We equip response teams that enter damaged nuclear facilities to measure, look and take samples while people stay outside.
We need a remote-controlled tracked inspection robot with a manipulator arm and a raised sensor head.

1. We will build 20 a year in our own sheet-metal and machining workshop. It can support tooling for one moulded shape at most.
2. The robot must pass an 850 mm clear doorway, and stay under 1.6 m high with the arm lowered. Debris 60 mm high must pass between its tracks.
3. Total mass is at most 450 kg.
4. It must drive at 2.5 km/h, also up a long 15° ramp.
5. It must work for three hours between charges at a mean draw of 700 W. The energy store must be exchangeable on site with the arm and instruments in place.
6. The arm must hold 5 kg at table height, 1.4 m beyond the robot's side or front. Its fingertips must reach from the floor to 2.4 m.
7. It must push the gripper 250 mm straight ahead through a gap in plant equipment, without the arm swinging out.
8. The gripper must take objects up to 100 mm wide and squeeze with at least 150 N. Our other tools have an ISO 9409-1-50-4-M6 flange and must fit in its place.
9. It must measure gamma spectrum and dose rate, scan distances and give all-round pictures. The steerable cameras must stay at least 1.1 m above the floor.
10. Nothing loose on the arm may snag or gather contaminated dust. The arm must withstand dust and damp wiping.
11. A person beside the robot must be able to stop all powered motion. One failed contact or wire must not defeat this.
12. A dead robot must withstand a rearward recovery pull of 3,000 N.

## Design

## What the doorway, ramp and reach demand

I allow 400 kg for the drive calculations. On a 15° ramp with 5% rolling resistance, the tracks must push 400 × 9.81 × (0.259 + 0.048) = 1.2 kN.

The arm sets the other hard case. Five kilograms, 1.4 m beyond the side, hang about 1.75 m from the shoulder. I estimate the arm at 21 kg, so its own weight matters more than the payload.

## Where everything stands

The hull holds batteries and track drives, and a case above it holds the computers. The arm stands at the front and the sensor mast at the right rear.

| Choice | Taken | Alternative and why it loses |
|---|---|---|
| Arm position | Turret 400 mm ahead of centre | At the centre, the 1,962 mm tool radius leaves only 1.34 m beyond the track front |
| Straight push | Telescope, 290 mm stroke | Shoulder and elbow together can do it, but the elbow swings out |
| Battery access | Drawer through the bow | Lifting batteries out upward means removing case and arm |
| Wires at the turret | Slip ring | A cable twisted 200° in the 217 mm between deck and table sees 920°/m |
| Arm joints | Hollow cartridges | Solid-shaft gearmotors push the wiring outside |
| Mast position | Right rear corner | At the rear centre it covers the hitch and panel |

## Tracks that stay on and stay loaded

Each rubber track has 80 inner lugs. The sprocket's 26 gaps engage them at a 141 mm radius, measured to the steel cords. Because the cords set the pitch, lug spacing is worked out along them.

Eight road wheels hang on sprung arms with 26 mm of travel. Each spring is compressed 13 mm as fitted: 33 N/mm × 13 = 430 N. Rubber buffers end the travel. A 2 g bump on one wheel pair leaves 2.8 kN at each wheel after the spring's share, and 2.8 × 94/56 = 4.7 kN at the buffer stud. Bending at its 20 mm section is 4,700 × 12/785 = 72 MPa. Against tilting, the nut must hold the stud's 44 mm flange to the hull with at least 4,700 × 15/22 = 3.2 kN, which is 24 MPa in the 13 mm neck behind it.

The idler sits on a sliding tensioner. Two fitted bolts carry its load, and a jack screw sets the tension from outside. The tensioner backs off 32 mm for a track change.

## Batteries that come out under the arm

Four 12 V, 65 Ah lead gel blocks store 3.1 kWh; the task needs 0.7 × 3 = 2.1 kWh. They weigh 88 kg, but sit low and need no protection electronics. The drawer's tapered tongue centres it before its floating connector meets. Each string has its own fuse and isolator.

## An arm with its wiring inside

Shoulder, elbow and both roll joints share one layout: frameless motor, strain wave gear, crossed roller bearing, spring brake and two encoder rings around a cable tube. In a collision, the shoulder and elbow brakes slip. Turret and wrist pitch have slip hubs instead.

The telescope's outer tube runs on twelve acetal pads. At full stroke the pad groups are 156 mm apart. An energy chain beside the screw carries the wires, and a rubber lip wipes the inner tube.

The wrist motor lies along the forearm and drives through a 1:1 roller chain. This keeps it out of the wrist housing.

Loads below use the estimated arm masses:

| Axis | Needed | Continuous drive rating |
|---|---|---|
| Each track, 15° ramp | 603 N × 0.141 m = 85 N m | 105 N m |
| Turret, 15° side slope | 300 × 0.26 = 78 N m | 150 N m |
| Shoulder, required reach | 86 payload + 175 arm = 261 N m | 300 N m |
| Elbow, straight forearm | 49 + 52 = 101 N m | 120 N m |
| Forearm roll and wrist pitch | 16 + 4 = 20 N m | 30 N m each |
| Gripper roll, 5 kg 0.1 m off axis | 5 N m | 15 N m |
| Telescope, rising 24° at full stroke | 480 N pad friction (2.4 kN × 0.2) × 0.91 + 216 N weight × 0.41 = about 530 N | 600 N |

The shoulder brake holds 3.2 × 160 = 512 N m through the gear, and the elbow brake 0.8 × 160 = 128 N m. That is only 1.3 times the elbow's 101 N m, too little for a forearm that may hang over someone: a safe hold is missed here. The elbow needs a brake of 1.1 N m, which holds 1.1 × 160 = 176 N m, 1.7 times its load, as the shoulder's does at full reach. Scaled from the shoulder's 71 mm, it would be 71 × ∛(1.1/3.2) = 50 mm wide, and the servo board's spacers leave less than 48 mm. Spacers, board and motor leads have to be laid out farther from the axis, in the elbow alone, as the roll joints share these pieces, and the gear must be checked for the higher slip torque.

## Jaws from one screw

A crosshead turns two pairs of crank links, and guide links keep the fingers parallel. The least force comes with the jaws shut: 1,600 × 15.6/(2 × 62.6) = 199 N per finger. They open to 121 mm.

## Making twenty a year

Only the track gets a mould. The other pieces we make start from sheet, bar, profile, wire or printer filament.

| Pieces | Material | Process and its demands |
|---|---|---|
| Hull, deck plate and case sheets | Aluminium 5052-H32 | Laser, bend, drill, weld; flat blanks and jig-drilled holes |
| Tracks | Natural rubber on a bought steel cord ply | Press moulding; mould parts at mid-width, pins hold the ply |
| Sprockets, swing arms | Steel S355 | Laser; sprocket screw holes drilled in a jig, swing-arm bores finished afterwards |
| Wheels, return rollers | Acetal | Turning; bearing seats from both ends |
| Pivot studs | Stainless steel 420 | Turn, harden, grind the journal |
| Arm blocks and covers | Aluminium 6061-T6; flat covers 5052-H32 | Milling for blocks, laser for flat covers |
| Arm tubes | Aluminium 6063-T6 | Saw and drill profile; sockets finished to each lot |
| Shoulder and elbow output hubs, turret gears | Steel 42CrMo4 | Turning; gears also hobbed, hardened and bore-ground |
| Roll output hubs, fingers | Aluminium 7075-T6 | Turning; milling |
| Sensor housings | ASA | Printing, with heat-set inserts |

Motors, gear sets, bearings, batteries, sensors and all electronics but the servo and vehicle boards are bought.

## Cables, assembly and service

Two power rails, CAN and video cross the turret on eight slip-ring ways. A smaller ring serves the endlessly turning gripper. Plugs behind the case separate it from the hull.

The hull is welded first, then gets its running gear, mast, power plate and battery drawer. The case and turret follow. Joint cartridges are built and closed on the bench, then the arm grows outward from the shoulder, wired before its gasketed covers go on. Sensors come last.

The case lid parts at the turret, so both halves come off under the arm. A hatch behind the case reaches main fuse, isolators and vehicle-board plugs.

## Check against the brief

| Need | Verdict |
|---|---|
| 1. Volume and tooling | Tooling met: one mould, for the track. Twenty a year isn't shown: the workshop hours per robot must be added up |
| 2. Doorway | Met: 752 of 850 mm, over the handles |
| 2. Height | Met: 1,430 of 1,600 mm, at the highest head tilt |
| 2. Debris | Met, for 60 mm: 93 mm standing, under the swing arms; 75 mm at full bump, under the hull |
| 3. Mass | Met by estimate: 370 kg design mass, nearer 400 kg when pieces are added up, of 450 kg |
| 4. Speed and ramp | Met by calculation: 3.1 km/h for 2.5; 85 of 105 N m per track |
| 5. Three hours | Not shown: the task takes 67% of the nominal 3.1 kWh, but a three-hour discharge gives less than that, and age lowers it further. The maker's three-hour capacity must be compared with 2.1 kWh, and new and aged batteries are to be tested |
| 5. Exchange on site | Access met: the 360 mm drawer passes a 368 mm opening. The trolley for the heavy drawer has still to be designed |
| 6. 5 kg at 1.4 m | Met by estimate: 261 of 300 N m; to be load-tested. The elbow's safe hold stays missed until its brake is changed |
| 6. Height range | Met: floor to 2.75 m, for 2.4 m |
| 7. Straight push | Met: 290 mm for 250; twice the pad friction would take 960 × 0.91 + 88 = 962 N of the drive's 1,200 N peak; pad and lip friction under full load to be tested |
| 8. Jaws and flange | Met: 121 mm for 100, 199 N for 150, ISO flange; for a tool change the jaws must first come off their base, as their motor covers two of the flange screws |
| 9. Sensing | Gamma detector, dose probe and laser scanner are fitted. Pictures met with ring and head cameras together: the head's stand hides a sector on the right from the ring camera, and the steerable cameras cover it; their lenses stay above 1.2 m, for 1.1 m |
| 10. Arm wiring | Met: none outside |
| 10. Dust and wiping | To be tested; the gripper linkage is open and needs a cover, which isn't in the model yet |
| 11. Stop | Met by design: the button on the mast's right side is out of reach from the left, so a second one is let into the case's left wall, where it stands out 32 mm and the handles 76 mm. Both have a contact in series in each of two channels, to the contactor and the amplifier's safe-off input; either channel cuts every drive. Fault test to be done |
| 12. Recovery pull | Not shown: hitch screws carry 3,000/4 = 750 N each, but bending and welds of the stern remain to be calculated; stern to be proof-pulled |

These weak spots stay open, and the buyer has yet to answer on them:

- At full reach, 5 kg takes the shoulder to about 300 N m, its whole continuous rating; the control must keep such loads within the required reach.
- Turret backlash gives 0.12/80 × 1,962 = 3 mm at the tool.
- Re-shimming worn telescope pads means taking the outer tube off.
- Thirty screws make opening the case slow, and replacing the track amplifier means lifting the case.
- The arm can hit the mast: only a forbidden zone in the control keeps it away. A second, independent check of the joint angles, which cuts the drives, must be added.
- Cables behind the case and on the mast remain exposed to dust and need sleeves.
- The electronics are ordinary unshielded units. Their life under radiation is unknown: the buyer must name the dose, and the units be chosen or shielded for it.

The model that follows still has the 0.8 N m elbow brake. I hold back its release until that is changed.

design.py (build123d, millimetres) builds the pieces and their assembly, and ends with product, the parts list, where each made piece names the folder of its shop programs. Its other words: bodies: what moves as one, the first standing still; joins: how the copies of a body hold; joints: a tree, each at 0 in the pose drawn; stops: copies that meet at the end of a range; loops: pins that close a linkage; couples: gears, screws, belts and cables; rolls: how it runs on the floor; springs: their two ends; order: each copy with the way it comes from, and how far; show: about six seconds of the product at work; along: threaded on before the wire is fixed; bends: pressed aside as the other moves; yearly: how many are made in a year; spec: the ratings, loads, sizes and flows of such a product; drives: what moves each axis; tools: tool points with their payload; harnesses: wires and cables with their ends, holds and runs, cut to length. Part 1 of 7:

FILE: design.py
"""Tracked nuclear inspection manipulator robot: base, payload case, seven-axis arm with gripper, sensor mast.

x to the right, y forward, z up. A link's pieces share its origin, on its joint, with x along the link."""
import math
from collections import namedtuple
from functools import cache, partial
from itertools import product as grid

from build123d import *


X, Y, Z = Vector(1, 0, 0), Vector(0, 1, 0), Vector(0, 0, 1)
BOTH = (1, -1)
PITCH = {3: 0.5, 4: 0.7, 5: 0.8, 6: 1, 8: 1.25, 10: 1.5, 12: 1.75, 16: 2}  # ISO 261 coarse
CLEARANCE = {3: 3.4, 4: 4.5, 5: 5.5, 6: 6.6, 8: 9, 10: 11, 12: 13.5}  # ISO 273 medium
COUNTERBORE = {3: 6, 4: 8, 5: 10, 6: 11, 8: 15, 12: 20}
EDGE_BREAK = 0.3  # x 45 degrees, on the open cut edges of pieces that are too large to be tumbled
CAP, BUTTON, SUNK = "Cap screw", "Button screw", "Countersunk screw"
STANDARD = {CAP: "ISO4762", BUTTON: "ISO7380", SUNK: "ISO10642"}
HEAD_D = {CAP: {3: 5.5, 4: 7, 5: 8.5, 6: 10, 8: 13, 10: 16, 12: 18},
          BUTTON: {3: 5.7, 4: 7.6, 5: 9.5, 6: 10.5, 8: 14, 10: 17.5},
          SUNK: {d: 2.24 * d for d in PITCH}}

# A screwed joint. points: on the face that is tapped; way: toward the heads; grip: from that face to where the head bears.
Bolts = namedtuple("Bolts", "head size length grip way points")


def polar(radius, angle):
    return radius * math.cos(math.radians(angle)), radius * math.sin(math.radians(angle))


def circle(d, count, start=0, centre=(0, 0)):
    """Evenly spaced places on a pitch circle."""
    return [(centre[0] + u, centre[1] + v) for u, v in (polar(d / 2, start + 360 * k / count) for k in range(count))]


# ---------------------------------------------------------------- sizes: running gear
WIDTH, TRACK_W = 685, 110
TRACK_X = (WIDTH - TRACK_W) / 2
BELT_T, CLEAT_H, CLEAT_ROOT, CLEAT_TOP = 12, 16, 23, 18
LUG_W, LUG_H, LUG_ROOT, LUG_TOP = 18, 15, 15, 8
CORD_DEPTH, CORD_W, CORD_T, CORD_PIN_D = 5, 96, 1.5, 3  # the steel cords are the track's pitch line
SPROCKET_R, SPROCKET_TEETH, SPROCKET_T = 136, 26, 20
SPROCKET_Y, SPROCKET_Z = -461, 178
DRUM_W, DRUM_WEB, SPROCKET_HUB_D, SPROCKET_HUB_L, HUB_COVER_D = 38, 10, 70, 40, 186
DRIVE_SHAFT_D, KEY_W, KEY_TOP = 40, 12, 23.3  # DIN 6885 key 12 x 8
WHEEL_R, WHEEL_PITCH, ROLLER_R = 88, 185, 50
WHEEL_Z = WHEEL_R + BELT_T + CLEAT_H
WHEEL_YS = [-230 + k * WHEEL_PITCH for k in range(4)]
IDLER_Y, IDLER_Z, ROLLER_Y, ROLLER_Z = 509, 260, -90, 284
AXLE_X, AXLE_D = 245, 20  # the axles' collars lie on this plane
AXLE_SEAT = AXLE_D + 0.04
WHEEL_IN, WHEEL_OUT, WHEEL_BEARING_ZS = 7, 95, (10, 70)
WHEEL_BEARING = (20, 47, 14)  # 6204
SWING_T, PIVOT_DY, PIVOT_DZ, SWING_RANGE = 20, 92, 20, (-4, 12)  # 6 mm of droop and 20 of bump
PIVOT_D, BUSH_D, BUSH_L, BUSH_FLANGE = 35, 39, 8, (47, 2)  # flanged bushes ISO 3547
EYE_W, SPOT_FACE_D, END_FLOAT = 18, 50, 0.3  # between the arm's spot faces, whatever its plate measures
BUFFER_D, BUFFER_R, BUFFER_ANGLE, BUFFER_FLANGE, BUFFER_L = 36, 56, 100, (44, 3), 22  # from the pivot
SPRING_D, SPRING_WIRE, SPRING_FITTED, SPRING_FREE, SPRING_COILS, SPRING_SEAT = 27, 4.5, 92, 105, 11, 30  # 33 N/mm, an eighth of the weight as fitted
SPRING_X = AXLE_X - SWING_T / 2
RAIL_Z, RAIL_T, GUIDE_PIN_D, GUIDE_PIN_L = WHEEL_Z + SPRING_SEAT + SPRING_FITTED, 15, 10, 25

# ---------------------------------------------------------------- sizes: hull
HULL_X, SIDE_T, BELLY_T = 220, 15, 6
INNER_X = HULL_X - SIDE_T
STUD_FLANGE_T = SPRING_X - HULL_X - EYE_W / 2 - BUSH_FLANGE[1]
STUD_END = STUD_FLANGE_T + EYE_W + 2 * BUSH_FLANGE[1] + END_FLOAT
PIVOTS = [(y + PIVOT_DY, WHEEL_Z + PIVOT_DZ) for y in WHEEL_YS]
BUFFERS = [circle(2 * BUFFER_R, 1, BUFFER_ANGLE, pivot)[0] for pivot in PIVOTS]
STUD_SIZE, STUD_L, STUD_THREAD = 16, 36, 24
HULL_REAR, HULL_FRONT, HULL_BOTTOM, HULL_TOP = -580, 570, 95, 362
STERN_R, BOW_ANGLE, BOW_R, END_RAIL_W = 105, 65, 16, 34
BOW_TOP = HULL_TOP - BELLY_T - polar(BELLY_T, BOW_ANGLE)[0]
BOW_FOOT = HULL_FRONT - (BOW_TOP - HULL_BOTTOM) / math.tan(math.radians(BOW_ANGLE))
BOW_L = math.hypot(HULL_FRONT - BOW_FOOT, BOW_TOP - HULL_BOTTOM)
DOOR_OPENING, DOOR_SIZE, DOOR_MID = (368, 238), (2 * INNER_X, 274), 148
DOOR = Pos(0, BOW_FOOT, HULL_BOTTOM) * Rot(BOW_ANGLE, 0, 0) * Pos(0, DOOR_MID, 0) * Rot(0, 180, 0)  # on the bow: y up its slope, z out of it
HULL_FLOOR = HULL_BOTTOM + BELLY_T
FOAM_T, GASKET_T, LID_T, PANEL_T = 3, 2, 8, 4  # spacer rings let the foam be squeezed by a third
LID_TOP, SPACER_RING_D = HULL_TOP + GASKET_T + LID_T, 10
HATCH_Y, HATCH_OPENING, HATCH_SIZE, HATCH_TOP = -480, (360, 118), (406, 164), LID_TOP + GASKET_T + PANEL_T
GEARBOX_R, GEARBOX_W, GEARBOX_SPIGOT = 75, 135, 110
BATTERY = (168, 260, 180)
BATTERY_MID, BATTERY_GAP = 155, 4  # rubber pads in the gaps wedge the batteries against the drawer's walls
BATTERY_X, BATTERY_YS = (BATTERY[0] + BATTERY_GAP) / 2, [BATTERY_MID - s * (BATTERY[1] + BATTERY_GAP) / 2 for s in BOTH]
BATTERY_PLACES = list(grid((BATTERY_X, -BATTERY_X), BATTERY_YS))
TRAY_Z, TRAY_T, TRAY_TONGUE, DRAWER_SIDE_T, DRAWER_END_T = 124, 4, 180, 10, 6  # the drawer comes out through the bow
TRAY_TOP, DRAWER_X = TRAY_Z + TRAY_T, BATTERY[0] + BATTERY_GAP / 2
DRAWER_REAR, DRAWER_FRONT = (BATTERY_MID - s * (BATTERY[1] + BATTERY_GAP / 2 + DRAWER_END_T) for s in BOTH)
TRAY_LIP, RUNNER_X, RUNNER_W, SKID_T = DRAWER_FRONT + 22, 120, 20, 4
BATTERY_TOP, POLE_X, POLE_Y = TRAY_TOP + BATTERY[2], 30, 100
CLAMP_Z, CLAMP_W, CLAMP_T = BATTERY_TOP + BATTERY_GAP, 60, 12
FUSE_SPAN, FUSE_Z = 61, 245  # ANL
PLUS_XS = [s * BATTERY_X + POLE_X - s * FUSE_SPAN for s in BOTH]  # where the fused leads run aft
FUSE_XS = [x + s * FUSE_SPAN / 2 for x, s in zip(PLUS_XS, BOTH)]
DOCK_W, DOCK_DEPTH, DOCK_Z, DOCK_XS = 130, 26, 235, (20, 50, -20, -50)  # the drawer's connector: plus and minus of each string
BULKHEAD_Y, BULKHEAD_T = -173, 12
BAY_REAR = BULKHEAD_Y + BULKHEAD_T / 2
POWER_Z, POWER_T = SPROCKET_Z + GEARBOX_R, 8
POWER_TOP = POWER_Z + POWER_T
VEHICLE_BOARD, VEHICLE_BOARD_AT, BOARD_T, SHORT_SPACER = (90, 70), (135, -370), 1.6, 10
VEHICLE_BOARD_HOLES = list(grid((-40, 40), (-30, 30)))
VEHICLE_SOCKETS = {"supply": (-28, 26), "coil": (-16, 27), "amplifier": (-3, 27), "payload": (12, 27), "remote": (26, 27),
                   **{name: (11 * k - 29, -27) for k, name in enumerate(("key", "lamp", "start", "reset", "mode"))}, "stop": (27.5, -27)}
HITCH_XS, HITCH_Z, HITCH_DEPTH, HITCH_PIN_OUT = (-29, 23), 309, 38, 24  # the tow pin goes in from the left, past the panel's fittings
VENT_D, BOW_VENT, LID_VENT = 50, (0, 50, GASKET_T + PANEL_T), (0, BATTERY_MID, LID_TOP)  # air in at the bow and out over the batteries, EN 62485-3
DIAL_PLACES, DIAL_HOLE = [(-129, 264), (-71, 264)], 47
# Fittings screwed into a panel: piece, across, up (or forward, on the lid).
STERN_FITTINGS = [("Key switch", -152, 338), ("Green lamp", -102, 346), ("Red button", -69, 343), ("Square socket", -68, 310),
                  ("Vent plug", -120, 307), ("Coded socket", 62, 228), ("M12 socket", 84, 256), ("Red button", 36, 222)]
LID_FITTINGS = [("Power socket", 20, -500), ("M12 socket", -60, -500), ("M12 socket", -165, -480), ("Power socket", 165, -480), ("Power socket", 100, -500)]
CASE_FITTINGS = [("Twin button", -252, 575), ("Flange socket", -258, 506), ("M12 socket", -214, 594), ("Ethernet socket", -175, 581),
                 ("Ethernet socket", -130, 581), ("Key switch", -84, 581), ("Ethernet socket", -31, 581), ("M12 socket", 236, 612),
                 ("Network socket", -85, 520), ("Network socket", -130, 506), ("Power socket", -25, 520), ("Power socket", 150, 540),
                 ("Network socket", 30, 581), ("Network socket", 236, 540), ("Power socket", 70, 530), ("M12 socket", 185, 612)]
MAST_FITTINGS = [("Key switch", 214, 960)]
FITTING_THREAD = {"Key switch": 22, "Green lamp": 12, "Red button": 19, "Square socket": 16, "Vent plug": 16, "M12 socket": 16, "Coded socket": 16,
                  "Network socket": 16, "Flange socket": 16, "Power socket": 20, "Twin button": 22, "Ethernet socket": 20, "Side stop": 22}
FITTING_PITCH = {12: 1, 16: 1.5, 19: 1, 20: 1.5, 22: 1}  # sockets and vent plug have gland threads, EN 60423
KEYED, KEYED_HOLE, KEYED_NOTCH, BACK_NUT_D = ("Key switch", "Twin button", "Side stop"), 22.3, (3.2, 24.1), 28  # cut-out IEC 60947-5-1
FLANGED = ("Square socket", "Flange socket")
STERN_HOLES = [*[(x, z, (BACK_NUT_D if name in KEYED else FITTING_THREAD[name]) + 3) for name, x, z in STERN_FITTINGS], *[(x, z, DIAL_HOLE) for x, z in DIAL_PLACES]]

# ---------------------------------------------------------------- sizes: payload case
CASE_X, CASE_REAR, CASE_FRONT = 300, -400, 620
CASE_MID = (CASE_REAR + CASE_FRONT) / 2
PROFILE, FRAME_Z, DECK_T, WASHER_T = 40, 435, 6, 2
DECK_Z = FRAME_Z + PROFILE
DECK_TOP = DECK_Z + DECK_T
WALL_T, WALL_TOP, WALL_FLANGE, WALL_BEND_R, RIM_T, CASE_LID_T = 4, 636, 30, 5, 6, 4
RIM_TOP, RIM_SIDE, RIM_END, SEAM_BAR_W = WALL_TOP + RIM_T, 32, 24, 44
CASE_TOP, CASE_LID_X, LID_PULL_AT = RIM_TOP + GASKET_T + CASE_LID_T, CASE_X - 10, (235, 345)
TURRET_Y, LEG_SPAN, LEG_T = 400, 220, 20
LEG_YS = [TURRET_Y - LEG_SPAN / 2, TURRET_Y + LEG_SPAN / 2]
CROSS_YS = [CASE_REAR + PROFILE / 2, *LEG_YS, CASE_FRONT - PROFILE / 2]
POST_X, POST_D, POST_H, LEG_BOLT_X = 180, 30, FRAME_Z - LID_TOP, 85
POSTS = list(grid((POST_X, -POST_X), CROSS_YS[:3]))
HANDLE_YS, HANDLE_Z, HANDLE_SPAN, HANDLE_OUT = [CASE_MID - 350, CASE_MID + 350], 538, 150, 66
LATCH_YS, LATCH_Z = [CASE_MID - 225, CASE_MID + 225], 500
SIDE_STOP = (CASE_MID + 130, 575)  # y and z on the wall before it is turned to the left side
# Bought units on two ears: length, depth, height; then where each stands
UNITS = {"Track amplifier": (140, 130, 36), "Contactor": (56, 50, 55), "Main fuse": (80, 44, 30), "Computer": (210, 170, 80),
         "Converter": (150, 100, 42), "Ethernet switch": (170, 90, 36), "Inertial unit": (42, 56, 24), "Fuse block": (110, 50, 36),
         "Radio": (84, 120, 52), "String fuse": (82, 30, 18)}
POWER_UNITS = [("Track amplifier", 0, -250), ("Contactor", -150, -270), ("Main fuse", -130, -443)]
DECK_UNITS = [("Computer", 145, 150), ("Computer", -145, 150), ("Converter", 175, -110), ("Ethernet switch", -150, -170),
              ("Inertial unit", -190, -60), ("Fuse block", 40, -240)]
RADIO_AT = (-200, -300)

# ---------------------------------------------------------------- sizes: mast
MAST_X, MAST_Y, MAST_W, MAST_WALL, MAST_CORNER, MAST_FOOT_T = 162.5, -630, 80, 4, 6, 10
BEAM_W, BEAM_H, BEAM_WALL = 40, 25, 3
MAST_BOTTOM, MAST_TOP, MAST_PLATE_T = 157, 914, 8
SHELF_Z, SHELF_T, SHELF_END = MAST_TOP + MAST_PLATE_T, 6, -107
SHELF_TOP = SHELF_Z + SHELF_T
HEAD_X, MAST_BOX_W, MAST_BOX_TOP = 186, 100, 1008
NECK_Z, NECK_TOP, ADAPTER_TOP = MAST_BOX_TOP + MAST_PLATE_T, 1056, 1110
PAN_Z = ADAPTER_TOP + MAST_PLATE_T
TILT_X, TILT_Z, HEAD_PLATE_Z, HEAD_PLATE_T = 212, 1230, 56, 4
HEAD_TOP = HEAD_PLATE_Z + HEAD_PLATE_T
SCANNER_X, SCANNER_RISE = -61, 33
CAMERA_POST_H, HIGH_CAMERA, LOW_CAMERA = 45, (10, -70), (24, 62)
DETECTOR_X, DETECTOR_D, DETECTOR_TOP = -2, 88, 1082
RING_X, RING_AF, RING_H, RING_FLOOR_T, RING_WALL, RING_LEAD_X, RING_EYES = 31, 146, 56, 4, 4, -30, 17
CANISTER_X, CANISTER_D, CANISTER_H = 268, 62, 104
JUNCTION_ZS, STOP_X, STOP_Z, STOP_BOX_W = (639, 763), 270, 865, 68
GROMMET_AT, GROMMET_D = (MAST_X - MAST_W / 2, MAST_Y - 20, 228), 9
SPARE_PLUG_AT = (178, MAST_Y - MAST_BOX_W / 2 - 12, 979)

# ---------------------------------------------------------------- sizes: arm
SHOULDER_X, SHOULDER_Z, ARM_OFFSET = 30, 796, 107
UPPER_ARM, STROKE, FOREARM, ROLL_FLANGE, WRIST_FLANGE = 650, 290, 670, 215, 152
TURRET_ANGLE, SHOULDER_ANGLE, EXTENSION, ELBOW_ANGLE = -10, 13.5, 140, 32
ROLL_ANGLE, WRIST_ANGLE, GRIPPER_ANGLE, LINK_ANGLE, TILT_ANGLE = 45, 30, -30, -8, 27
PEDESTAL_Z, PEDESTAL_T, TURRET_SPIGOT, TURRET_TOP, TABLE_T = 610, 20, 120, 698, 22
TURRET_MODULE, WHEEL_TEETH, PINION_TEETH, GEAR_Z, GEAR_W, BACKLASH = 2, 80, 20, 584, 16, 0.06  # the backlash comes off each gear: 0.12 in the mesh
TURRET_RING, READ_GAP = (80, 104, 3), 0.5  # the encoder's ring
SLIP_FLANGE_D, SLIP_FLANGE_T, SLIP_CIRCLE, SLIP_PILOT_L, SLIP_SPINDLE_D = 72, 3, 62, 15, 16  # the turret's slip ring: its rotor
SLIP_BODY_D, SLIP_BODY_L, SLIP_TAB_W, SLIP_TAB_T = 40, 48, 14, 1.5  # its stator
WHEEL_FOOT = GEAR_Z - TURRET_RING[2]
SLIP_Z = WHEEL_FOOT - SHORT_SPACER  # spacers hold the rotor's flange clear of the wheel's screws
SLIP_END = SLIP_Z - SLIP_FLANGE_T - 1 - SLIP_BODY_L
TORQUE_PIN_X, TORQUE_PIN_D, TORQUE_PIN_PLAY, TORQUE_PIN_FOOT, TORQUE_PIN_L = 32, 6, 0.5, (12, 32), 48
PINION_X = -TURRET_MODULE * (WHEEL_TEETH + PINION_TEETH) / 2
WHEEL_PILOT, CHANNEL_W, CHANNEL_DEPTH, TURRET_FLANGE_D, LID_HOLE = 36, 14, 14, 200, 175
BRACKET, BRACKET_Z, BRACKET_BORE, BRACKET_PILOT, PILOT_DEPTH = (76, 120), 551, 62, 70, 3.5
PINION_BEARING, PINION_BEARING_Z = (15, 32, 9), PEDESTAL_Z + PILOT_DEPTH  # 6002
CAP_PILOT, CLAMP_GAP, NUT_PITCH = 1, 0.2, 1  # what clamps a bearing ring stops short of the piece behind it
SLEEVE_D = 25  # of the slip hubs
HUB_BORE = SLEEVE_D - 0.04
BOND_PLAY = 0.025  # for retaining compound in the gearmotors' outer bearings, so that no press force passes through a gearbox
INNER_TUBE, OUTER_TUBE, TUBE_WALL, OUTER_R = (62, 50, 10), (74, 62, 13), 4, 8  # wide, deep, corner facet
TUBE_PLAY = 0.15  # a side, where a profile meets a milled socket or spigot; these are finished to each lot of profile
INNER_FROM, INNER_TO, OUTER_FROM, OUTER_TO = 60, 585, -535, -62  # from the shoulder; from the elbow
ROOT_W, ROOT_R, ROOT_WALL, WIPER_T, LIP_T, LIP_GRIP = 76, 56, 10, 5, 1.5, 0.4
STRIP_XS, STRIP_Y, STRIP_Z, STRIP_T = (74, 98), 12.5, INNER_TUBE[1] / 2 - TUBE_WALL, 6
ROOT_END = UPPER_ARM + OUTER_FROM - WIPER_T
PAD_D, PAD_T, SHIM_T, PAD_PEG, PAD_INSET, PAD_Y = 18, 1.4, 0.5, 10, 12, 10
MOUNT_X, MOUNT_T, SPINDLE_Y, PUSH_TUBE_L, PUSH_TUBE_D, PUSH_THREAD, NUT_THREAD = 217, 14, 8, 325, 28, 22, 12
NUT_X = OUTER_TO - PUSH_TUBE_L
SPINDLE_L = UPPER_ARM + STROKE + NUT_X + NUT_THREAD - MOUNT_X
CARRIER, CARRIER_BORE, CARRIER_R, CARRIER_L, CARRIER_Y = (10, 10), (7, 7), 15, 210, -12.5  # the energy chain beside the spindle
ANCHOR_X, ANCHOR_Z, EAR, DRIVER_T = 408, TUBE_WALL + (CARRIER[1] - INNER_TUBE[1]) / 2, 8.5, 6
LINER = (5.5, 6.5)
ANCHOR_TIES, DRIVER_TIE = (MOUNT_X + MOUNT_T + 20, ANCHOR_X - 16), NUT_X - DRIVER_T - 4
DRIVER_X, DRIVER_Z = UPPER_ARM + EXTENSION + NUT_X, ANCHOR_Z + 2 * CARRIER_R
CONDUIT_D, CONDUIT_WALL, CONDUIT_Y, CONDUIT_Z, CONDUIT_ENDS = 7, 0.5, -22.5, -4, (NUT_X - DRIVER_T, OUTER_TO + 6)
DUCT_W, DUCT_H = 48, 12
BLOCK_L, BLOCK_W, ELBOW_R, PLUG_SEAT, COVER_T = 150, 84, 46, OUTER_TO + 7, 2
COVER_FOAM, COVER_GAP = 1, 0.7  # the gaskets under the arm's covers, free and squeezed
COVER_GRIP, BREATHER_AT = COVER_T + COVER_GAP, (-16, 0)
BOX_W, FOREARM_ROOT_L = 84, 175  # forearm root and wrist housing are of one square
FORE_TUBE, FORE_WALL, FORE_END = (68, 68, 6), 3, 500
WINDOW_W, WINDOWS = 26, [((344, -FORE_TUBE[0] / 2, 0), -Y), ((FORE_END - 17, 12, FORE_TUBE[0] / 2), Z)]
CHAIN_PITCH, CHAIN_TEETH, CHAIN_SPAN, CHAIN_ROLLER, CHAIN_Y = 9.525, 18, 16, 6.35, -66  # ISO 606 06B
CHAIN_D = CHAIN_PITCH / math.sin(math.pi / CHAIN_TEETH)
CHAIN_TIP_D, TOOTH_T, CHAIN_PLATE_H, CHAIN_SLACK, CHAIN_BOW = 59, 5.3, 8.2, 0.3, 7  # the centres are short by the slack, which a shoe takes up
NOSE_X, CHAIN_TIE_X, WRIST_MOTOR_HALF = FOREARM - CHAIN_SPAN * CHAIN_PITCH + CHAIN_SLACK, FOREARM - 80, 22
SHOE_X, SHOE_Z, SHOE_H, SHOE_SCREW_L = NOSE_X + 7 * (FOREARM - NOSE_X) / CHAIN_SPAN, CHAIN_BOW - (CHAIN_D + CHAIN_PLATE_H) / 2, 7, 16
SPROCKET_BEARING, WRIST_HUB_L, WRIST_NECK_D, WRIST_LEAD_X = (30, 42, 7), 18, 30, NOSE_X + 27.5  # 6806
CHAIN_CASE_W, CHAIN_CASE_BACK, CHAIN_CASE_FLOOR, CHAIN_CASE_RIM, CHAIN_CASE_X = 78, -46, -58, -78, NOSE_X - 2
GUARD_Y, GUARD_T, GUARD_BORE = -71, 1.6, 9  # the cable guide over the wrist sprocket
WRIST_REAR, WRIST_FRONT, WRIST_SEAT, CAMERA_LEAD_X = -55, 134, -38, 12
WRIST_BEARING, WRIST_ABUTMENTS, SPROCKET_PILOT, WRIST_BORE = (35, 60, 10), (41, 52), 18, 13
RETAINER_Y = CHAIN_CASE_BACK + CLAMP_GAP
WRIST_BEARING_Y = RETAINER_Y - WRIST_BEARING[2]
CRANK_PIVOT, GUIDE_PIVOT, LINK_L, LINK_T, PIN_D, PIN_SLEEVE_D, CROSSHEAD_L = (56, 36), (74, 20), 64, 5, 5, 7, 14
LEVER_L, LEVER_ANGLE, LINK_SHUT, LINK_OPEN = 22, -123, -12, 47.5
JAW_GAP, JAW_PLATE_T, FINGER_L, JAW_PAD_T = 10.2, 4, 58, 3
JAW_FACE = -GUIDE_PIVOT[1] - polar(LINK_L, LINK_SHUT)[1] + JAW_PAD_T  # from the finger's inner pin


class Cartridge:
    """A joint drive, along z from its output face at 0 backward: hub, crossed roller, strain wave gear, motor, brake, encoders, board"""

    def __init__(self, name, family, gear, boss, tube, ratio, od, bolts, flange_bolts, stator_l, watts, grams):
        self.name, self.family, self.ratio, self.od, self.stator_l, self.watts, self.grams = name, family, ratio, od, stator_l, watts, grams
        self.size, self.spline_d, self.spline_t, self.cup_d, cup_l = gear
        self.tube, self.tube_bore = tube
        self.generator_seat = self.tube + 4
        self.cap = -family.flange_t - 1
        self.bearing = self.cap - family.cap_t
        self.mouth = self.bearing - CAP_PILOT - CLAMP_GAP
        self.nut = self.bearing - family.roller[2]
        self.hub_end = self.nut - family.nut[1] - 1
        self.shield = self.hub_end - cup_l
        self.spline = self.shield + self.spline_t
        self.motor = self.shield - family.plate_t
        self.seat = self.motor - family.plate_t
        self.stator = self.motor - 3
        self.wall = self.stator - stator_l - 3
        self.brake = self.wall - family.ball[2] - 4
        self.encoder = self.brake - family.brake_t
        self.board = self.brake - 2 - family.spacer
        self.boss_d, self.boss_t, self.boss_bore, (size, length, pitch_d, count) = boss
        self.boss_bolts = Bolts(CAP, size, length, self.boss_t, -Z, [(x, y, self.hub_end) for x, y in circle(pitch_d, count)])
        size, length, self.sink, pitch_d, count, mounting = bolts  # its own screws clamp cap and stack; those between them hold it to its link
        self.bolts = Bolts(CAP, size, length, self.cap - self.sink - self.motor, Z, [(x, y, self.motor) for x, y in circle(pitch_d, count, 180 / count)])
        self.mount_bolts = Bolts(CAP, size, length, self.mouth - self.seat, Z, [(x, y, self.seat) for x, y in circle(pitch_d, mounting)])
        self.flange_holes = circle(family.flange_circle, flange_bolts, 180 / flange_bolts)


Family = namedtuple("Family", "name flange_d flange_t flange_circle roller abutments cap_t seal nut board_bore ball plate_t "
                              "stator_d rotor_d body_d brake_d brake_t brake_nm spacer spacer_circle board_d")
LARGE = Family("Large", 104, 14, 90, (70, 100, 13), (79, 92), 11, (80, 95, 8), (88, 8), 24, (30, 42, 7), 10, 94, 58, 102, 71, 19, 3.2, 30, 84, 96)
SMALL = Family("Small", 63, 12, 50, (40, 65, 10), (47.5, 58), 7, (55, 63, 5), (54, 6), 14, (17, 26, 5), 7, 60, 37, 66, 46, 14, 0.8, 25, 54, 64)
# Each flexspline is screwed to its hub by the gear's own hole circle. In a collision shoulder and elbow are driven back, and their dry brakes slip.
SHOULDER = Cartridge("Shoulder", LARGE, (40, 135, 17, 102, 49), (67, 4, 32, (10, 20, 50, 8)), (22, 20), 160, 140, (6, 100, 1, 120, 8, 8), 12, 32, 200, (1700, 900))
ELBOW = Cartridge("Elbow", SMALL, (25, 85, 10, 63, 33), (40, 3, 20, (6, 14, 30, 8)), (12, 10), 160, 92, (4, 70, 0, 75, 8, 8), 8, 30, 120, (420, 330))
ROLL = Cartridge("Roll", SMALL, (17, 60, 7, 43, 27), (27.2, 3, 10, (5, 12, 19, 6)), (8, 7), 120, 80, (3, 60, 3, 72, 8, 0), 4, 16, 40, (150, 170))  # flange ISO 9409-1-50-4-M6
SPLINE_BOLTS = Bolts(BUTTON, 3, 12, ROLL.spline_t, -Z, [(x, y, ROLL.spline) for x, y in circle(54, 16)])
CARTRIDGES, FAMILIES = (SHOULDER, ELBOW, ROLL), (LARGE, SMALL)
SEAT_PRESS = 0.01  # of the rotor bearings in their housings, ISO 286 fit M7
TUBE_BUSH_L, BRAKE_PILOT, BRAKE_PLATE, BRAKE_ROOM, HEAD_PILOT, HEAD_T = 8, 1.5, 1.5, 5, 1, 7
PILOT_D, ISO_RECESS, ISO_PIN, ROLL_SCREW_Z = 70, 31.5, 6, -46
SPACER_ANGLE, MOTOR_LEAD_ANGLE, BRAKE_LEAD_ANGLE, ENCODER_LEAD_ANGLE = 60, 0, 120, 240
SHOULDER_FACE, CHEEK_Y = ROOT_W / 2 - ARM_OFFSET, ARM_OFFSET + ELBOW.seat - BOX_W / 2
HOUSING_Y, HOUSING_W, HOUSING_R = SHOULDER_FACE - SHOULDER.seat, 90, 74
TABLE_TOP = TURRET_TOP + TABLE_T
TURRET_CAP_Z = TURRET_TOP + SHOULDER.mouth

# ---------------------------------------------------------------- screwed joints
GEARBOX_BOLTS = Bolts(CAP, 10, 30, SIDE_T, X, [(INNER_X, y, z) for y, z in circle(132, 4, 45, (SPROCKET_Y, SPROCKET_Z))])
TENSIONER_L, TENSIONER_RISE, BACK_OFF, TAKE_UP, JACK_LUG_T, JACK_L = 250, 30, 32, 12, 15, 70  # its screws stay clear of the idler
JACK_X, JACK_LUG_Y, JACK_Z = HULL_X + 14, IDLER_Y - TENSIONER_L - BACK_OFF - JACK_LUG_T, IDLER_Z + TENSIONER_RISE
GUIDE_BOLT_YS, GUIDE_BOLT_D, GUIDE_BOLT_L, GUIDE_BOLT_THREAD = [IDLER_Y - dy for dy in (135, 215)], 17, 65, 27  # DIN 609 M16
GUIDE_HOLE, GUIDE_SLOT, NUT_PLATE_T = GUIDE_BOLT_D + 0.03, GUIDE_BOLT_D + 0.1, 15
ROLLER_BOLTS = Bolts(CAP, 10, 30, SIDE_T, -X, [(HULL_X, ROLLER_Y + s * 30, ROLLER_Z) for s in BOTH])  # from inside the hull, as the roller covers its block
THRUST_BOLT = Bolts(SUNK, 6, 16, 4, Z, [(0, 0, STUD_END)])
DRUM_BOLTS = Bolts(CAP, 8, 25, DRUM_WEB, Z, [(x, y, SPROCKET_T / 2) for x, y in circle(130, 4, 22.5)])
LID_BOLTS = Bolts(CAP, 6, 20, GASKET_T + LID_T, Z, [(s * (HULL_X - SIDE_T / 2), -545 + 270 * k, HULL_TOP) for s in BOTH for k in range(5)])
STERN_BOLTS = Bolts(BUTTON, 5, 10, PANEL_T, -Y, [(x, HULL_REAR, z) for x, z in [*grid((-195, -180, -165), (251, 280)), (-195, 348), (85, 348), (-141, 308), (-117, 222), (-20, 222)]])
HITCH_BOLTS = Bolts(CAP, 6, 20, 13, -Y, [(0, HULL_REAR, HITCH_Z + s * 20) for s in BOTH])
FLANGE_BOLTS = Bolts(BUTTON, 3, 6, 2.5, Z, [(x, y, 0) for x, y in grid((-10.3, 10.3), (-10.3, 10.3))])  # MIL-DTL-5015 shell 12
VENT_BOLTS = Bolts(BUTTON, 4, 8, 3, Z, [(x, y, 0) for x, y in grid((-32, 32), (-32, 32))])
DOOR_BOLTS = Bolts(BUTTON, 6, 12, GASKET_T + PANEL_T, Z, [(x, y, 0) for x, y in [*grid((-195, -65, 65, 195), (-128, 128)), (-195, 0), (195, 0)]])
SOCKET_HATCH_BOLTS = Bolts(BUTTON, 6, 14, GASKET_T + PANEL_T, Z, [(x, HATCH_Y + s * (HATCH_SIZE[1] / 2 - 9), LID_TOP) for x, s in grid((-192, -64, 64, 192), BOTH)])
CLAMP_BOLTS = Bolts(CAP, 6, 25, CLAMP_T, Z, [(s * (DRAWER_X + DRAWER_SIDE_T / 2), dy, CLAMP_Z) for s, dy in grid(BOTH, (-14, 14))])
TRAY_BOLTS = Bolts(CAP, 8, 16, TRAY_T, Z, [(s * RUNNER_X, DRAWER_FRONT + 11, TRAY_Z) for s in BOTH])
SKID_BOLTS = Bolts(SUNK, 4, 12, SKID_T, Z, [(0, BAY_REAR + 30 + 175 * k, TRAY_Z - SKID_T) for k in range(4)])
DOCK_BOLTS = Bolts(CAP, 5, 12, 7, Y, [(s * (DOCK_W / 2 + 8), 0, DOCK_Z - 22) for s in BOTH])
POWER_BOLTS = Bolts(CAP, 6, 20, POWER_T, Z, [(x, y, POWER_Z) for x, y in grid((-188, 188), (SPROCKET_Y + 50, BULKHEAD_Y))])
POST_BOLTS = Bolts(CAP, 8, 25, LID_T, -Z, [(x, y, LID_TOP) for x, y in POSTS])
DECK_BOLTS = Bolts(CAP, 8, 60, PROFILE + DECK_T, Z, [(x, y, FRAME_Z) for x, y in POSTS])
FRAME_BOLTS = Bolts(BUTTON, 8, 55, PROFILE + WASHER_T, X, [(CASE_X - PROFILE, y, FRAME_Z + PROFILE / 2) for y in CROSS_YS])
LEG_BOLTS = Bolts(CAP, 8, 60, PROFILE + DECK_T + WASHER_T, -Z, [(s * LEG_BOLT_X, y, DECK_TOP) for s, y in grid(BOTH, LEG_YS)])
END_PANEL_BOLTS = Bolts(BUTTON, 4, 8, PANEL_T, -Y, [(s * (CASE_X - 20), CASE_REAR + PANEL_T, z) for s, z in grid(BOTH, (497, 620))])
CASE_LID_YS = [*[CASE_REAR + 30 + 125 * k for k in range(7)], *[TURRET_Y + 20 + 85 * k for k in range(3)]]
CASE_LID_BOLTS = Bolts(BUTTON, 5, 12, GASKET_T + CASE_LID_T, Z,
                       [(x, y, RIM_TOP) for x, y in [*grid((CASE_X - 22, 22 - CASE_X), CASE_LID_YS), *grid((-140, 0, 140), (CASE_REAR + 14, CASE_FRONT - 14))]])
SEAM_BOLTS = CASE_LID_BOLTS._replace(points=[(u * 150, TURRET_Y + v * 13, RIM_TOP) for u, v in grid(BOTH, BOTH)])
SEAM_BAR_BOLTS = Bolts(SUNK, 5, 20, RIM_TOP - PEDESTAL_Z - PEDESTAL_T, Z, [(u * 120, v * 12, PEDESTAL_Z + PEDESTAL_T) for u, v in grid(BOTH, BOTH)])
LID_PULL_BOLTS = Bolts(BUTTON, 4, 8, 3, Z, [(LID_PULL_AT[0] + s * 19, LID_PULL_AT[1], CASE_TOP) for s in BOTH])
HANDLE_BOLTS = Bolts(CAP, 8, 16, WALL_T, -X, [(CASE_X, y + s * HANDLE_SPAN / 2, HANDLE_Z) for y, s in grid(HANDLE_YS, BOTH)])
LATCH_BOLTS = Bolts(BUTTON, 4, 8, 3, X, [(CASE_X, y + s * 16, LATCH_Z) for y, s in grid(LATCH_YS, BOTH)])
MAST_BOLTS = Bolts(CAP, 8, 25, MAST_FOOT_T, -Y, [(MAST_X + dx, HULL_REAR, 285 + dz) for dx, dz in grid((50, -50), (50, -50))])
SHELF_BOLTS = Bolts(CAP, 5, 20, MAST_PLATE_T + SHELF_T, -Z, [(x, MAST_Y + dy, SHELF_TOP) for x, dy in grid((72, 106), (-36, 36))])
BEAM_BOLTS = Bolts(CAP, 5, 8, BEAM_WALL, -Z, [(x, MAST_Y, SHELF_Z) for x in (-62, 46)])
DETECTOR_BOLTS = Bolts(CAP, 5, 12, SHELF_T, -Z, [(DETECTOR_X, MAST_Y + s * 32, SHELF_TOP) for s in BOTH])
RING_FLOOR_BOLTS = Bolts(BUTTON, 4, 10, RING_FLOOR_T, Z, [(DETECTOR_X + 8, MAST_Y + s * 13, DETECTOR_TOP) for s in BOTH])
RING_BOLTS = Bolts(BUTTON, 4, 10, RING_FLOOR_T, -Z, [(*polar(71, s * 90 + a), 0) for s, a in grid(BOTH, (-22.5, 22.5))])
RING_CAMERA_BOLTS = RING_BOLTS._replace(points=[(25, s * 20, 0) for s in BOTH])
CANISTER_BOLTS = Bolts(CAP, 4, 14, MAST_PLATE_T, -Z, [(0, s * 24, 0) for s in BOTH])
PROBE_BOLTS = CANISTER_BOLTS._replace(points=[(s * 11, 0, 0) for s in BOTH])
ADAPTER_BOLTS = Bolts(SUNK, 5, 16, MAST_PLATE_T, Z, [(x, y, ADAPTER_TOP) for x, y in circle(48, 4, 0, (HEAD_X, MAST_Y))])
NECK_BOLTS = Bolts(CAP, 6, 90, 82, Z, [(HEAD_X + dx, MAST_Y + dy, NECK_Z) for dx, dy in grid((-22, 22), (-22, 22))])
PAN_BOLTS = Bolts(CAP, 4, 14, MAST_PLATE_T, -Z, [(HEAD_X + dx, MAST_Y + dy, PAN_Z) for dx, dy in grid((-14, 14), (-38, 38))])
HEAD_BOLTS = Bolts(BUTTON, 4, 10, HEAD_PLATE_T, Z, [(x, y, HEAD_PLATE_Z) for x, y in grid((-18, 18), (-30, 30))])
SCANNER_BOLTS = Bolts(CAP, 4, 45, HEAD_PLATE_T + SCANNER_RISE, -Z, [(SCANNER_X, s * 20, HEAD_TOP + SCANNER_RISE) for s in BOTH])
JUNCTION_BOLTS = Bolts(CAP, 4, 25, 20, -Y, [(MAST_X + s * 28, MAST_Y - MAST_W / 2, s * 25) for s in BOTH])
STOP_BOLTS = Bolts(CAP, 4, 25, 20, X, [(MAST_X + MAST_W / 2, MAST_Y + s * 26, STOP_Z + s * 26) for s in BOTH])

PEDESTAL_BOLTS = Bolts(CAP, 8, 25, 11, Z, [(x, s * LEG_SPAN / 2, PEDESTAL_Z) for x, s in grid((-LEG_BOLT_X, LEG_BOLT_X), BOTH)])
TURRET_BOLTS = Bolts(CAP, 8, 25, 12, Z, [(x, y, PEDESTAL_Z + PEDESTAL_T) for x, y in circle(160, 8, 22.5)])
TURRET_CAP_BOLTS = Bolts(CAP, 6, 20, SHOULDER.cap - SHOULDER.sink - SHOULDER.mouth, Z, [(x, y, TURRET_CAP_Z) for x, y, _ in SHOULDER.bolts.points])
TURRET_WHEEL_BOLTS = Bolts(CAP, 6, 30, GEAR_W + TURRET_RING[2], -Z, [(x, y, GEAR_Z + GEAR_W) for x, y in circle(52, 8)])
TURRET_MOTOR_BOLTS = Bolts(CAP, 6, 80, PEDESTAL_Z - BRACKET_Z + 10, -Z, [(PINION_X + dx, dy, PEDESTAL_Z) for dx, dy in grid((-28, 28), (-52, 52))])
TURRET_ENCODER_BOLTS = Bolts(BUTTON, 4, 10, 4, X, [(PINION_X + BRACKET[0] / 2, s * 22, GEAR_Z - 18) for s in BOTH])
SLIP_RING_BOLTS = Bolts(CAP, 3, 8, SLIP_FLANGE_T, -Z, [(x, y, SLIP_Z) for x, y in circle(SLIP_CIRCLE, 4, -22.5)])
TORQUE_PIN_BOLT = Bolts(CAP, 5, 12, DECK_T, -Z, [(TORQUE_PIN_X, TURRET_Y, DECK_TOP)])
TABLE_BOLTS = Bolts(CAP, 6, 20, 12, Z, [(x, y, TURRET_TOP) for x, y in circle(LARGE.flange_circle, 8, 22.5)])
TABLE_COVER_BOLTS = Bolts(BUTTON, 3, 8, COVER_GRIP, Z, [(x, y, TABLE_TOP) for x, y in grid((-16, 16), (-16, 28))])
HOUSING_BOLTS = Bolts(CAP, 8, 25, 13, -Z, [(SHOULDER_X + dx, HOUSING_Y + dy, TABLE_TOP) for dx, dy in grid((-62, 62), (26, 72))])
HOOD_BOLTS = Bolts(CAP, 4, 30, 22, Y, [(x, HOUSING_Y + HOUSING_W, z) for x, z in circle(132, 4, 45, (SHOULDER_X, SHOULDER_Z))])
ROOT_BOLTS = Bolts(CAP, 6, 40, 32, -Y, [(x, ROOT_W / 2, z) for x, z in SHOULDER.flange_holes])
ROOT_COVER_BOLTS = Bolts(BUTTON, 3, 8, COVER_GRIP, -Y, [(x, -ROOT_W / 2, z) for x, z in circle(102, 4)])
INNER_BOLTS = [Bolts(CAP, 6, 20, ROOT_WALL + TUBE_WALL, s * Z, [(x, y, s * STRIP_Z) for x, y in grid(STRIP_XS, (-STRIP_Y, STRIP_Y))]) for s in BOTH]
MOUNT_BOLTS = [Bolts(SUNK, 4, 12, TUBE_WALL, s * Z, [(MOUNT_X + MOUNT_T / 2, 0, s * (INNER_TUBE[1] / 2 - TUBE_WALL))]) for s in BOTH]
SPINDLE_BOLTS = Bolts(CAP, 3, 16, 10, X, [(MOUNT_X, y, z) for y, z in circle(28, 4, 0, (SPINDLE_Y, 0))])
COLLAR_BOLT = Bolts(SUNK, 6, 16, 4, Z, [(0, 0, SPINDLE_L)])
ANCHOR_BOLT = Bolts(CAP, 3, 20, MOUNT_T, -X, [(MOUNT_X + MOUNT_T, CARRIER_Y, ANCHOR_Z + EAR)])
CARRIER_BOLT = Bolts(CAP, 3, 8, 2, X, [(ANCHOR_X, CARRIER_Y, ANCHOR_Z + EAR)])
DRIVER_BOLT = CARRIER_BOLT._replace(points=[(NUT_X, CARRIER_Y, DRIVER_Z - EAR)])
DUCT_BOLTS = Bolts(BUTTON, 3, 16, DUCT_H, Z, [(x, s * 21, OUTER_TUBE[1] / 2) for x, s in grid((-460, -365, -270, -175), BOTH)])
OUTER_BOLTS = [Bolts(CAP, 4, 14, 10.2, s * Z, [(x, y, s * OUTER_TUBE[1] / 2) for x, y in grid((-138, -80), (-19, 19))]) for s in BOTH]
CHEEK_BOLTS = Bolts(CAP, 6, 14, 7, -Y, [(x, CHEEK_Y, z) for x, z in ELBOW.flange_holes])
BLOCK_COVER_BOLTS = Bolts(BUTTON, 3, 8, COVER_GRIP, -Y, [(x, COVER_T - BLOCK_W / 2, z) for x, z in [(-142, 38), (-142, -38), (-60, -38), (0, 40), (0, -40), (40, 0)]])
ELBOW_HOOD_BOLTS = Bolts(CAP, 3, 16, 10, Y, [(x, BOX_W / 2, z) for x, z in [(62, 35), (62, -35), polar(38, 135), polar(38, -135)]])
HATCH_BOLTS = Bolts(BUTTON, 3, 8, 3, Z, [(x, y, BOX_W / 2) for x, y in grid((48, 124), (-38, 38))])
PLUG_BOLTS = Bolts(CAP, 6, 16, 9, X, [(ROLL_FLANGE, y, z) for y, z in ROLL.flange_holes])
FORE_HALF = FORE_TUBE[0] / 2
PLUG_TUBE_BOLTS, NOSE_TUBE_BOLTS = ([Bolts(SUNK, 4, 10, FORE_WALL, way, [tuple(X * x + way * (FORE_HALF - FORE_WALL) + way.cross(X) * 7 * s) for s in BOTH]) for way in ways]
                                    for x, ways in ((ROLL_FLANGE + 24, (Y, Z, -Y, -Z)), (FORE_END - 16, (Y,))))
NOSE_TUBE_BOLTS += [Bolts(SUNK, 4, 10, FORE_WALL, s * Z, [(FORE_END - dx, -16, s * (FORE_HALF - FORE_WALL)) for dx in (8, 23)]) for s in BOTH]
TAB_BOLTS = Bolts(BUTTON, 3, 8, COVER_T, -Y, [(x, -BOX_W / 2, 0) for x in (153, 166)])
TAB_ZS = (-34, 34)
WRIST_MOTOR_BOLTS = Bolts(CAP, 5, 16, 6.5, Y, [(x, WRIST_MOTOR_HALF, z) for x, z in circle(34, 4, 45, (NOSE_X, 0))])
CHAIN_CASE_BOLTS = Bolts(SUNK, 4, 35, -FORE_HALF - CHAIN_CASE_FLOOR, -Y, [(NOSE_X + x, -FORE_HALF, s * z) for x, z in (polar(27.5, a) for a in (30, 60, 90)) for s in BOTH])
CHAIN_COVER_BOLTS = Bolts(BUTTON, 3, 8, COVER_GRIP, -Y, [(x, CHAIN_CASE_RIM, z) for x, z in [(CHAIN_CASE_X - 35.8, 0), (FOREARM + 35.8, 0),
                                                                                          *grid((CHAIN_CASE_X, (CHAIN_CASE_X + FOREARM) / 2, FOREARM), (-35.8, 35.8))]])
GUARD_BOLTS = Bolts(CAP, 3, 20, CHAIN_CASE_FLOOR - GUARD_Y, -Y, [(FOREARM - x, CHAIN_CASE_FLOOR, 15) for x in (41, 53)])
RETAINER_BOLTS = Bolts(SUNK, 3, 10, 3 + CLAMP_GAP, Y, [(x, CHAIN_CASE_BACK, z) for x, z in circle(68, 8, 22.5, (FOREARM, 0))])
WRIST_BOLTS = Bolts(CAP, 4, 30, WRIST_SEAT + 5 - WRIST_BEARING_Y, Y, [(x, WRIST_BEARING_Y, z) for x, z in circle(26, 8, 22.5)])
WRIST_COVER_BOLTS = Bolts(BUTTON, 3, 8, COVER_GRIP, Y, [(x, BOX_W / 2, z) for x, z in grid((-26, 56), (-38, 38))])
GRIPPER_CAMERA_BOLTS = Bolts(BUTTON, 4, 8, 3, -Z, [(x, y, -BOX_W / 2) for x, y in ((58, 27), (58, -27))])
GRIPPER_BOLTS = Bolts(CAP, 6, 10, 3.5, X, [(0, y, z) for y, z in ROLL.flange_holes])
JAW_PLATE_BOLTS = [Bolts(BUTTON, 4, 10, JAW_PLATE_T, s * Z, [(x, y, s * JAW_GAP) for x, y in grid((16, 25), (-22, 22))]) for s in BOTH]
JAW_MOTOR_BOLTS = Bolts(BUTTON, 3, 6, 2.5, -Z, [(40, s * 22, -JAW_GAP - JAW_PLATE_T) for s in BOTH])


def roll_bolts(flange):
    """The radial screws that hold a roll cartridge in its square housing."""
    wall = (BOX_W - ROLL.od) / 2
    return [Bolts(BUTTON, 4, 10, wall, way, [tuple(X * (flange + ROLL_SCREW_Z) + way * ROLL.od / 2)]) for way in (Y, Z, -Y, -Z)]


def ear_bolts(name, x=0, y=0, z=0):
    return Bolts(BUTTON, 4, 8, 3, Z, [(x + s * (UNITS[name][0] / 2 + 7), y, z) for s in BOTH])


# ---------------------------------------------------------------- sockets and terminals of the bought units
PLUGS = {"RJ45": (11.7, 6.6, 13), "USB-A": (12.3, 5, 12), "Micro-Fit 2x2": (6.9, 6.9, 6), "Micro-Fit 2x3": (9.9, 6.9, 6), "Micro-Fit 2x4": (12.9, 6.9, 6), "Mini-Fit 2x2": (9.6, 9.6, 9), "Mini-Fit 2x4": (18, 9.6, 9),
         "MR60": (19, 8, 8), "XT60": (13.5, 6.2, 8), "M8 4": (6.6, 6.6, 7), "JST PH 4": (4.5, 9.8, 4.5)}  # across, and how far each goes in
MICRO, MINI = "Micro-Fit 2x2", "Mini-Fit 2x2"

SOCKETS = {
    "Track amplifier": {"right motor": ("MR60", (16, -65, 18), -Y), "left motor": ("MR60", (-16, -65, 18), -Y), "right feedback": ("Micro-Fit 2x4", (42, -65, 18), -Y),
                        "left feedback": ("Micro-Fit 2x4", (-42, -65, 18), -Y), "CAN": (MICRO, (70, -40, 22), X), "arm 1": ("XT60", (70, 20, 22), X),
                        "arm 2": ("XT60", (70, 45, 22), X)},
    "Contactor": {"coil": (MICRO, (12, -25, 44), -Y)},
    "Main fuse": {"control": (MICRO, (40, 13, 20), X), "payload": ("XT60", (40, -8, 13), X), "charge": ("XT60", (40, -8, 24), X)},
    "Computer": {"supply": (MICRO, (70, -85, 25), -Y), "net": ("RJ45", (25, -85, 25), -Y), "USB": ("USB-A", (-45, -85, 14), -Y), "CAN": (MICRO, (-80, -85, 25), -Y),
                 "video": (MICRO, (-62, -85, 25), -Y)},
    "Converter": {"in": ("XT60", (-25, -50, 20), -Y), "enable": (MICRO, (-55, -50, 20), -Y),
                  **{f"out {k}": (MICRO, (70 - 40 * k, 50, 20), Y) for k in (1, 2, 3)}},
    "Ethernet switch": {**{f"port {k}": ("RJ45", (22 * k - 88, -45, 18), -Y) for k in range(1, 8)}, "port 8": ("RJ45", (50, 45, 18), Y),
                        "port 9": ("RJ45", (25, 45, 18), Y), "supply": (MICRO, (72, 45, 18), Y)},
    "Fuse block": {"in 1": ("XT60", (-10, -25, 18), -Y), "in 2": ("XT60", (18, -25, 18), -Y), "hull": (MICRO, (-40, -25, 18), -Y), "head": (MICRO, (44, -25, 18), -Y),
                   "turret": (MINI, (-44, 25, 18), Y), "arm": ("Mini-Fit 2x4", (-20, 25, 18), Y), "head CAN": (MICRO, (6, 25, 18), Y),
                   "CAN": (MICRO, (25, 25, 18), Y), "video": (MICRO, (43, 25, 18), Y)},
    "Ethernet socket": {"front": ("RJ45", (0, 0, 12), Z), "back": ("RJ45", (0, 0, -22), -Z)},
    "Radio": {"net": ("RJ45", (42, 10, 22), X)},
    "Turret gearmotor": {"bus": (MINI, (PINION_X + 38, -20, DECK_TOP + 36), X), "encoder": (MICRO, (PINION_X + 38, 24, DECK_TOP + 50), X)},
    "Telescope gearmotor": {"bus": ("Micro-Fit 2x3", (MOUNT_X - 110, SPINDLE_Y + 4, 0), -X)},
    "Grip gearmotor": {"in": ("JST PH 4", (16, 0, -9), Z)},
    "Gripper camera": {"in": ("JST PH 4", (CAMERA_LEAD_X, 0, -BOX_W / 2), Z)},
    "Access point": {"net": ("RJ45", (MAST_X - 50, MAST_Y - MAST_W / 2 - 13, -8), -X)},
    "Gamma detector": {"net": ("RJ45", (DETECTOR_X, MAST_Y - DETECTOR_D / 2, SHELF_TOP + 30), -Y)},
    "Sensor hub": {"net": ("RJ45", (76, MAST_Y - 48, SHELF_TOP + 16), -Y), "ring": ("M8 4", (116, MAST_Y - 34, SHELF_TOP + 58), Z),
                   "camera": ("M8 4", (94, MAST_Y - 34, SHELF_TOP + 58), Z), "probe": ("M8 4", (110, MAST_Y + 48, SHELF_TOP + 16), Y),
                   "spare": ("M8 4", (116, MAST_Y - 48, SHELF_TOP + 16), -Y)}}
POLES = {"Battery": [(POLE_X, s * POLE_Y, BATTERY[2]) for s in BOTH], "Isolator": [(s * 12, 0, -40) for s in BOTH],
         "Track amplifier": [(x, y, UNITS["Track amplifier"][2]) for x, y in ((-50, -20), (50, 10), (-50, 10), (-50, -50))],
         "String fuse": [(s * FUSE_SPAN / 2, 0, UNITS["String fuse"][2]) for s in BOTH], "Dock socket": [(x, DRAWER_REAR - DOCK_DEPTH / 2, BATTERY_TOP + 1) for x in DOCK_XS],
         "Dock plug": [(x, BAY_REAR + DOCK_DEPTH / 2, POWER_TOP + UNITS["Track amplifier"][2] + 1) for x in DOCK_XS],
         "Contactor": [(s * 16, 0, UNITS["Contactor"][2]) for s in BOTH], "Main fuse": [(x, y, UNITS["Main fuse"][2]) for x, y in ((28, -10), (-26, 0), (16, 12))]}
PLUS, MINUS = 0, 1  # a battery's poles
ARM_TIES, TURRET_TIES = [(0, -100), (0, 120), (0, 340)], [(-14, -100), (-14, 120)]
MAST_TIES = [(0, 710), (0, 570), (1, 690), (1, 550), (2, 660), (2, 520)]  # row, height


def servo_sockets(f):
    """On a servo board: bus in, bus out, motor, brake, encoders."""
    return [(-25, -21), (0, -35), (-25, 19.5), (24, -22), (36, -14)] if f is LARGE else [(-16.5, -12.5), (0.5, -24), (-15.5, 12), (15, -14), (19.5, -3)]


# ---------------------------------------------------------------- materials and finishes
AL, AL_SHEET, AL_HARD, AL_PROFILE = "aluminium 6061-T6", "aluminium 5052-H32", "aluminium 7075-T6", "aluminium 6063-T6"
FOAM = "foam"  # closed-cell EPDM
S355, ALLOY, STAINLESS, BRONZE, POM = "structural steel S355", "alloy steel 42CrMo4", "stainless steel 304", "phosphor bronze", "acetal (POM)"
OLIVE, BLACK, GREY, PALE = "#2c2e1f paint", "#19191a paint", "#c2c9cf paint", "#bdbdb6 plastic"
SILVER, DARK, BRIGHT, BLUE = "#aaa7ad anodised aluminium", "#202022 anodised aluminium", "anodised aluminium", "#9aa3bd anodised aluminium"
RED, PLASTIC, RUBBER, STEEL, BLACKED = "#b0283a plastic", "black plastic", "black rubber", "steel", "blackened steel"

# ================================================================ features
PIECES, MAKERS = {}, {}


def listed(entry, sizes):
    """Enters a piece in the parts list under its function's name, once for each size that it comes in."""
    def enter(function):
        function, words = cache(function), function.__name__[5:].replace("_", " ")
        for size in sizes or [None]:
            name = f"{size.name} {words}" if size else words.capitalize()
            PIECES[name] = {key: value(size) if callable(value) else value for key, value in entry.items()}
            if "bought" not in entry:
                PIECES[name]["folder"] = name.lower().replace(" ", "_")
            MAKERS[name] = partial(function, size) if size else function
        return function
    return enter


def made(material, finish, sizes=None, **more):
    return listed(dict(material=material, finish=finish, **more), sizes)


def bought(what, finish=STEEL, sizes=None, **more):
    return listed(dict(bought=what, finish=finish, **more), sizes)


def thread(d, start, end, male=False, pitch=None):
    return {"male": male, "d": d, "pitch": pitch or PITCH[d], "from": tuple(start), "to": tuple(end)}


def threads_for(*joints):
    return [thread(b.size, p, Vector(p) - b.way * thread_depth(b)) for b in joints for p in b.points]


def thread_depth(bolts):
    return math.ceil(2 * (bolts.length - bolts.grip + 1.6 * PITCH[bolts.size])) / 2


def shifted(bolts, *shifts):
    return bolts._replace(points=[tuple(Vector(p) + s) for s in shifts for p in bolts.points])


def only(bolts, test):
    return bolts._replace(points=[p for p in bolts.points if test(Vector(p))])


def rect(u0, u1, v0, v1, r=0):
    with BuildSketch() as sketch:
        with Locations(((u0 + u1) / 2, (v0 + v1) / 2)):
            RectangleRounded(abs(u1 - u0), abs(v1 - v0), r) if r else Rectangle(abs(u1 - u0), abs(v1 - v0))
    return sketch.sketch


def box(w, h, r=0, centre=(0, 0)):
    return rect(centre[0] - w / 2, centre[0] + w / 2, centre[1] - h / 2, centre[1] + h / 2, r)


def disc(d, *centres):
    with BuildSketch() as sketch:
        with Locations(*(centres or [(0, 0)])):
            Circle(d / 2)
    return sketch.sketch


def slot(a, b, w):
    with BuildSketch() as sketch:
        with Locations(((a[0] + b[0]) / 2, (a[1] + b[1]) / 2)):
            SlotCenterToCenter(math.dist(a, b), w, rotation=math.degrees(math.atan2(b[1] - a[1], b[0] - a[0])))
    return sketch.sketch


def outline(*corners):
    """A polygon through (u, v), or (u, v, radius) where the corner is round."""
    with BuildSketch() as sketch:
        with BuildLine():
            Polyline(*[c[:2] for c in corners], close=True)
        make_face()
        for r in sorted({c[2] for c in corners if len(c) > 2 and c[2]}):
            spots = [c[:2] for c in corners if c[2:] == (r,)]
            fillet([v for v in sketch.vertices() if any(math.dist((v.X, v.Y), s) < 1e-4 for s in spots)], r)
    return sketch.sketch


def hexagon(flats):
    return outline(*circle(flats / math.cos(math.pi / 6), 6))


def faceted(size, grow=0, r=5):
    """The arm's eight-sided section (wide, deep, corner facet), grown all round."""
    u, v, c = size[0] / 2 + grow, size[1] / 2 + grow, size[2] + grow * (2 - math.sqrt(2))
    half = [(u, c - v), (u, v - c), (u - c, v), (c - u, v)]
    return outline(*[(s * a, s * b, r) for s in BOTH for a, b in half])


def pad(sketch, axis, start, end, mode=Mode.ADD):
    """Extrudes a sketch between two places on an axis. The sketch's axes are y, z for X; x, z for Y; x, y for Z."""
    plane = Plane(axis * start, x_dir=Y if axis == X else X, z_dir=-Y if axis == Y else axis)
    extrude(plane * sketch, amount=abs(end - start), dir=axis * math.copysign(1, end - start), mode=mode)


pocket = partial(pad, mode=Mode.SUBTRACT)


def turned(*rows, mode=Mode.ADD):
    """Revolves a profile about z: (diameter, z), or (diameter, z, chamfer)."""
    corners, points = [Vector(row[0] / 2, row[1]) for row in rows], []
    for k, (row, corner) in enumerate(zip(rows, corners)):
        neighbours = (corners[k - 1], corners[(k + 1) % len(rows)])
        points += [corner + (n - corner).normalized() * row[2] for n in neighbours] if len(row) > 2 else [corner]
    revolve(Plane.XZ * outline(*[(p.X, p.Y) for p in points]), Axis.Z, mode=mode)


def ring(bore, outside, start, end):
    turned((bore, start), (outside, start), (outside, end), (bore, end))


def facing(point, way):
    """A place whose z points along way."""
    return Plane(Vector(point), x_dir=Y if abs(way.X) > 0.9 else X, z_dir=way).location


def rods(points, way, d, length, mode=Mode.ADD):
    with Locations(*[facing(p, way) for p in points]):
        Cylinder(d / 2, length, align=(Align.CENTER, Align.CENTER, Align.MIN), mode=mode)


holes = partial(rods, mode=Mode.SUBTRACT)


def clearance(*joints, sink=0):
    """Clearance holes, countersunk for such screws, and counterbored by sink."""
    for b in [b for b in joints if b.points]:
        seats = [Vector(p) + b.way * b.grip for p in b.points]
        holes(b.points, b.way, CLEARANCE[b.size], b.grip)
        if sink:
            holes(seats, b.way, COUNTERBORE[b.size], sink)
        if b.head == SUNK:
            r = HEAD_D[SUNK][b.size] / 2
            with Locations(*[facing(p, -b.way) for p in seats]):
                Cone(r, 1, r - 1, align=(Align.CENTER, Align.CENTER, Align.MIN), mode=Mode.SUBTRACT)


def tapped(*joints, through=0):
    """Tapped holes: through a wall of that thickness, or blind with the tap drill two pitches deeper."""
    for b in joints:
        holes(b.points, -b.way, b.size, through or thread_depth(b))
        if not through:
            holes(b.points, -b.way, round(b.size - PITCH[b.size] + 0.01, 1), thread_depth(b) + 2 * PITCH[b.size])


def last_edges(part):
    return part.edges(Select.LAST).sort_by(lambda e: [round(v, 3) for v in e.center()])


def lead_in(part, axis, level, size=1):
    """Chamfers the edges that the last feature left at that level."""
    chamfer([e for e in last_edges(part) if all(abs((e @ t).dot(axis.direction) - level) < 1e-6 for t in (0, 0.5))], size)


def countersink(part, size):
    """Chamfers both mouths of the holes that were cut last."""
    chamfer(last_edges(part).filter_by(GeomType.CIRCLE), size)
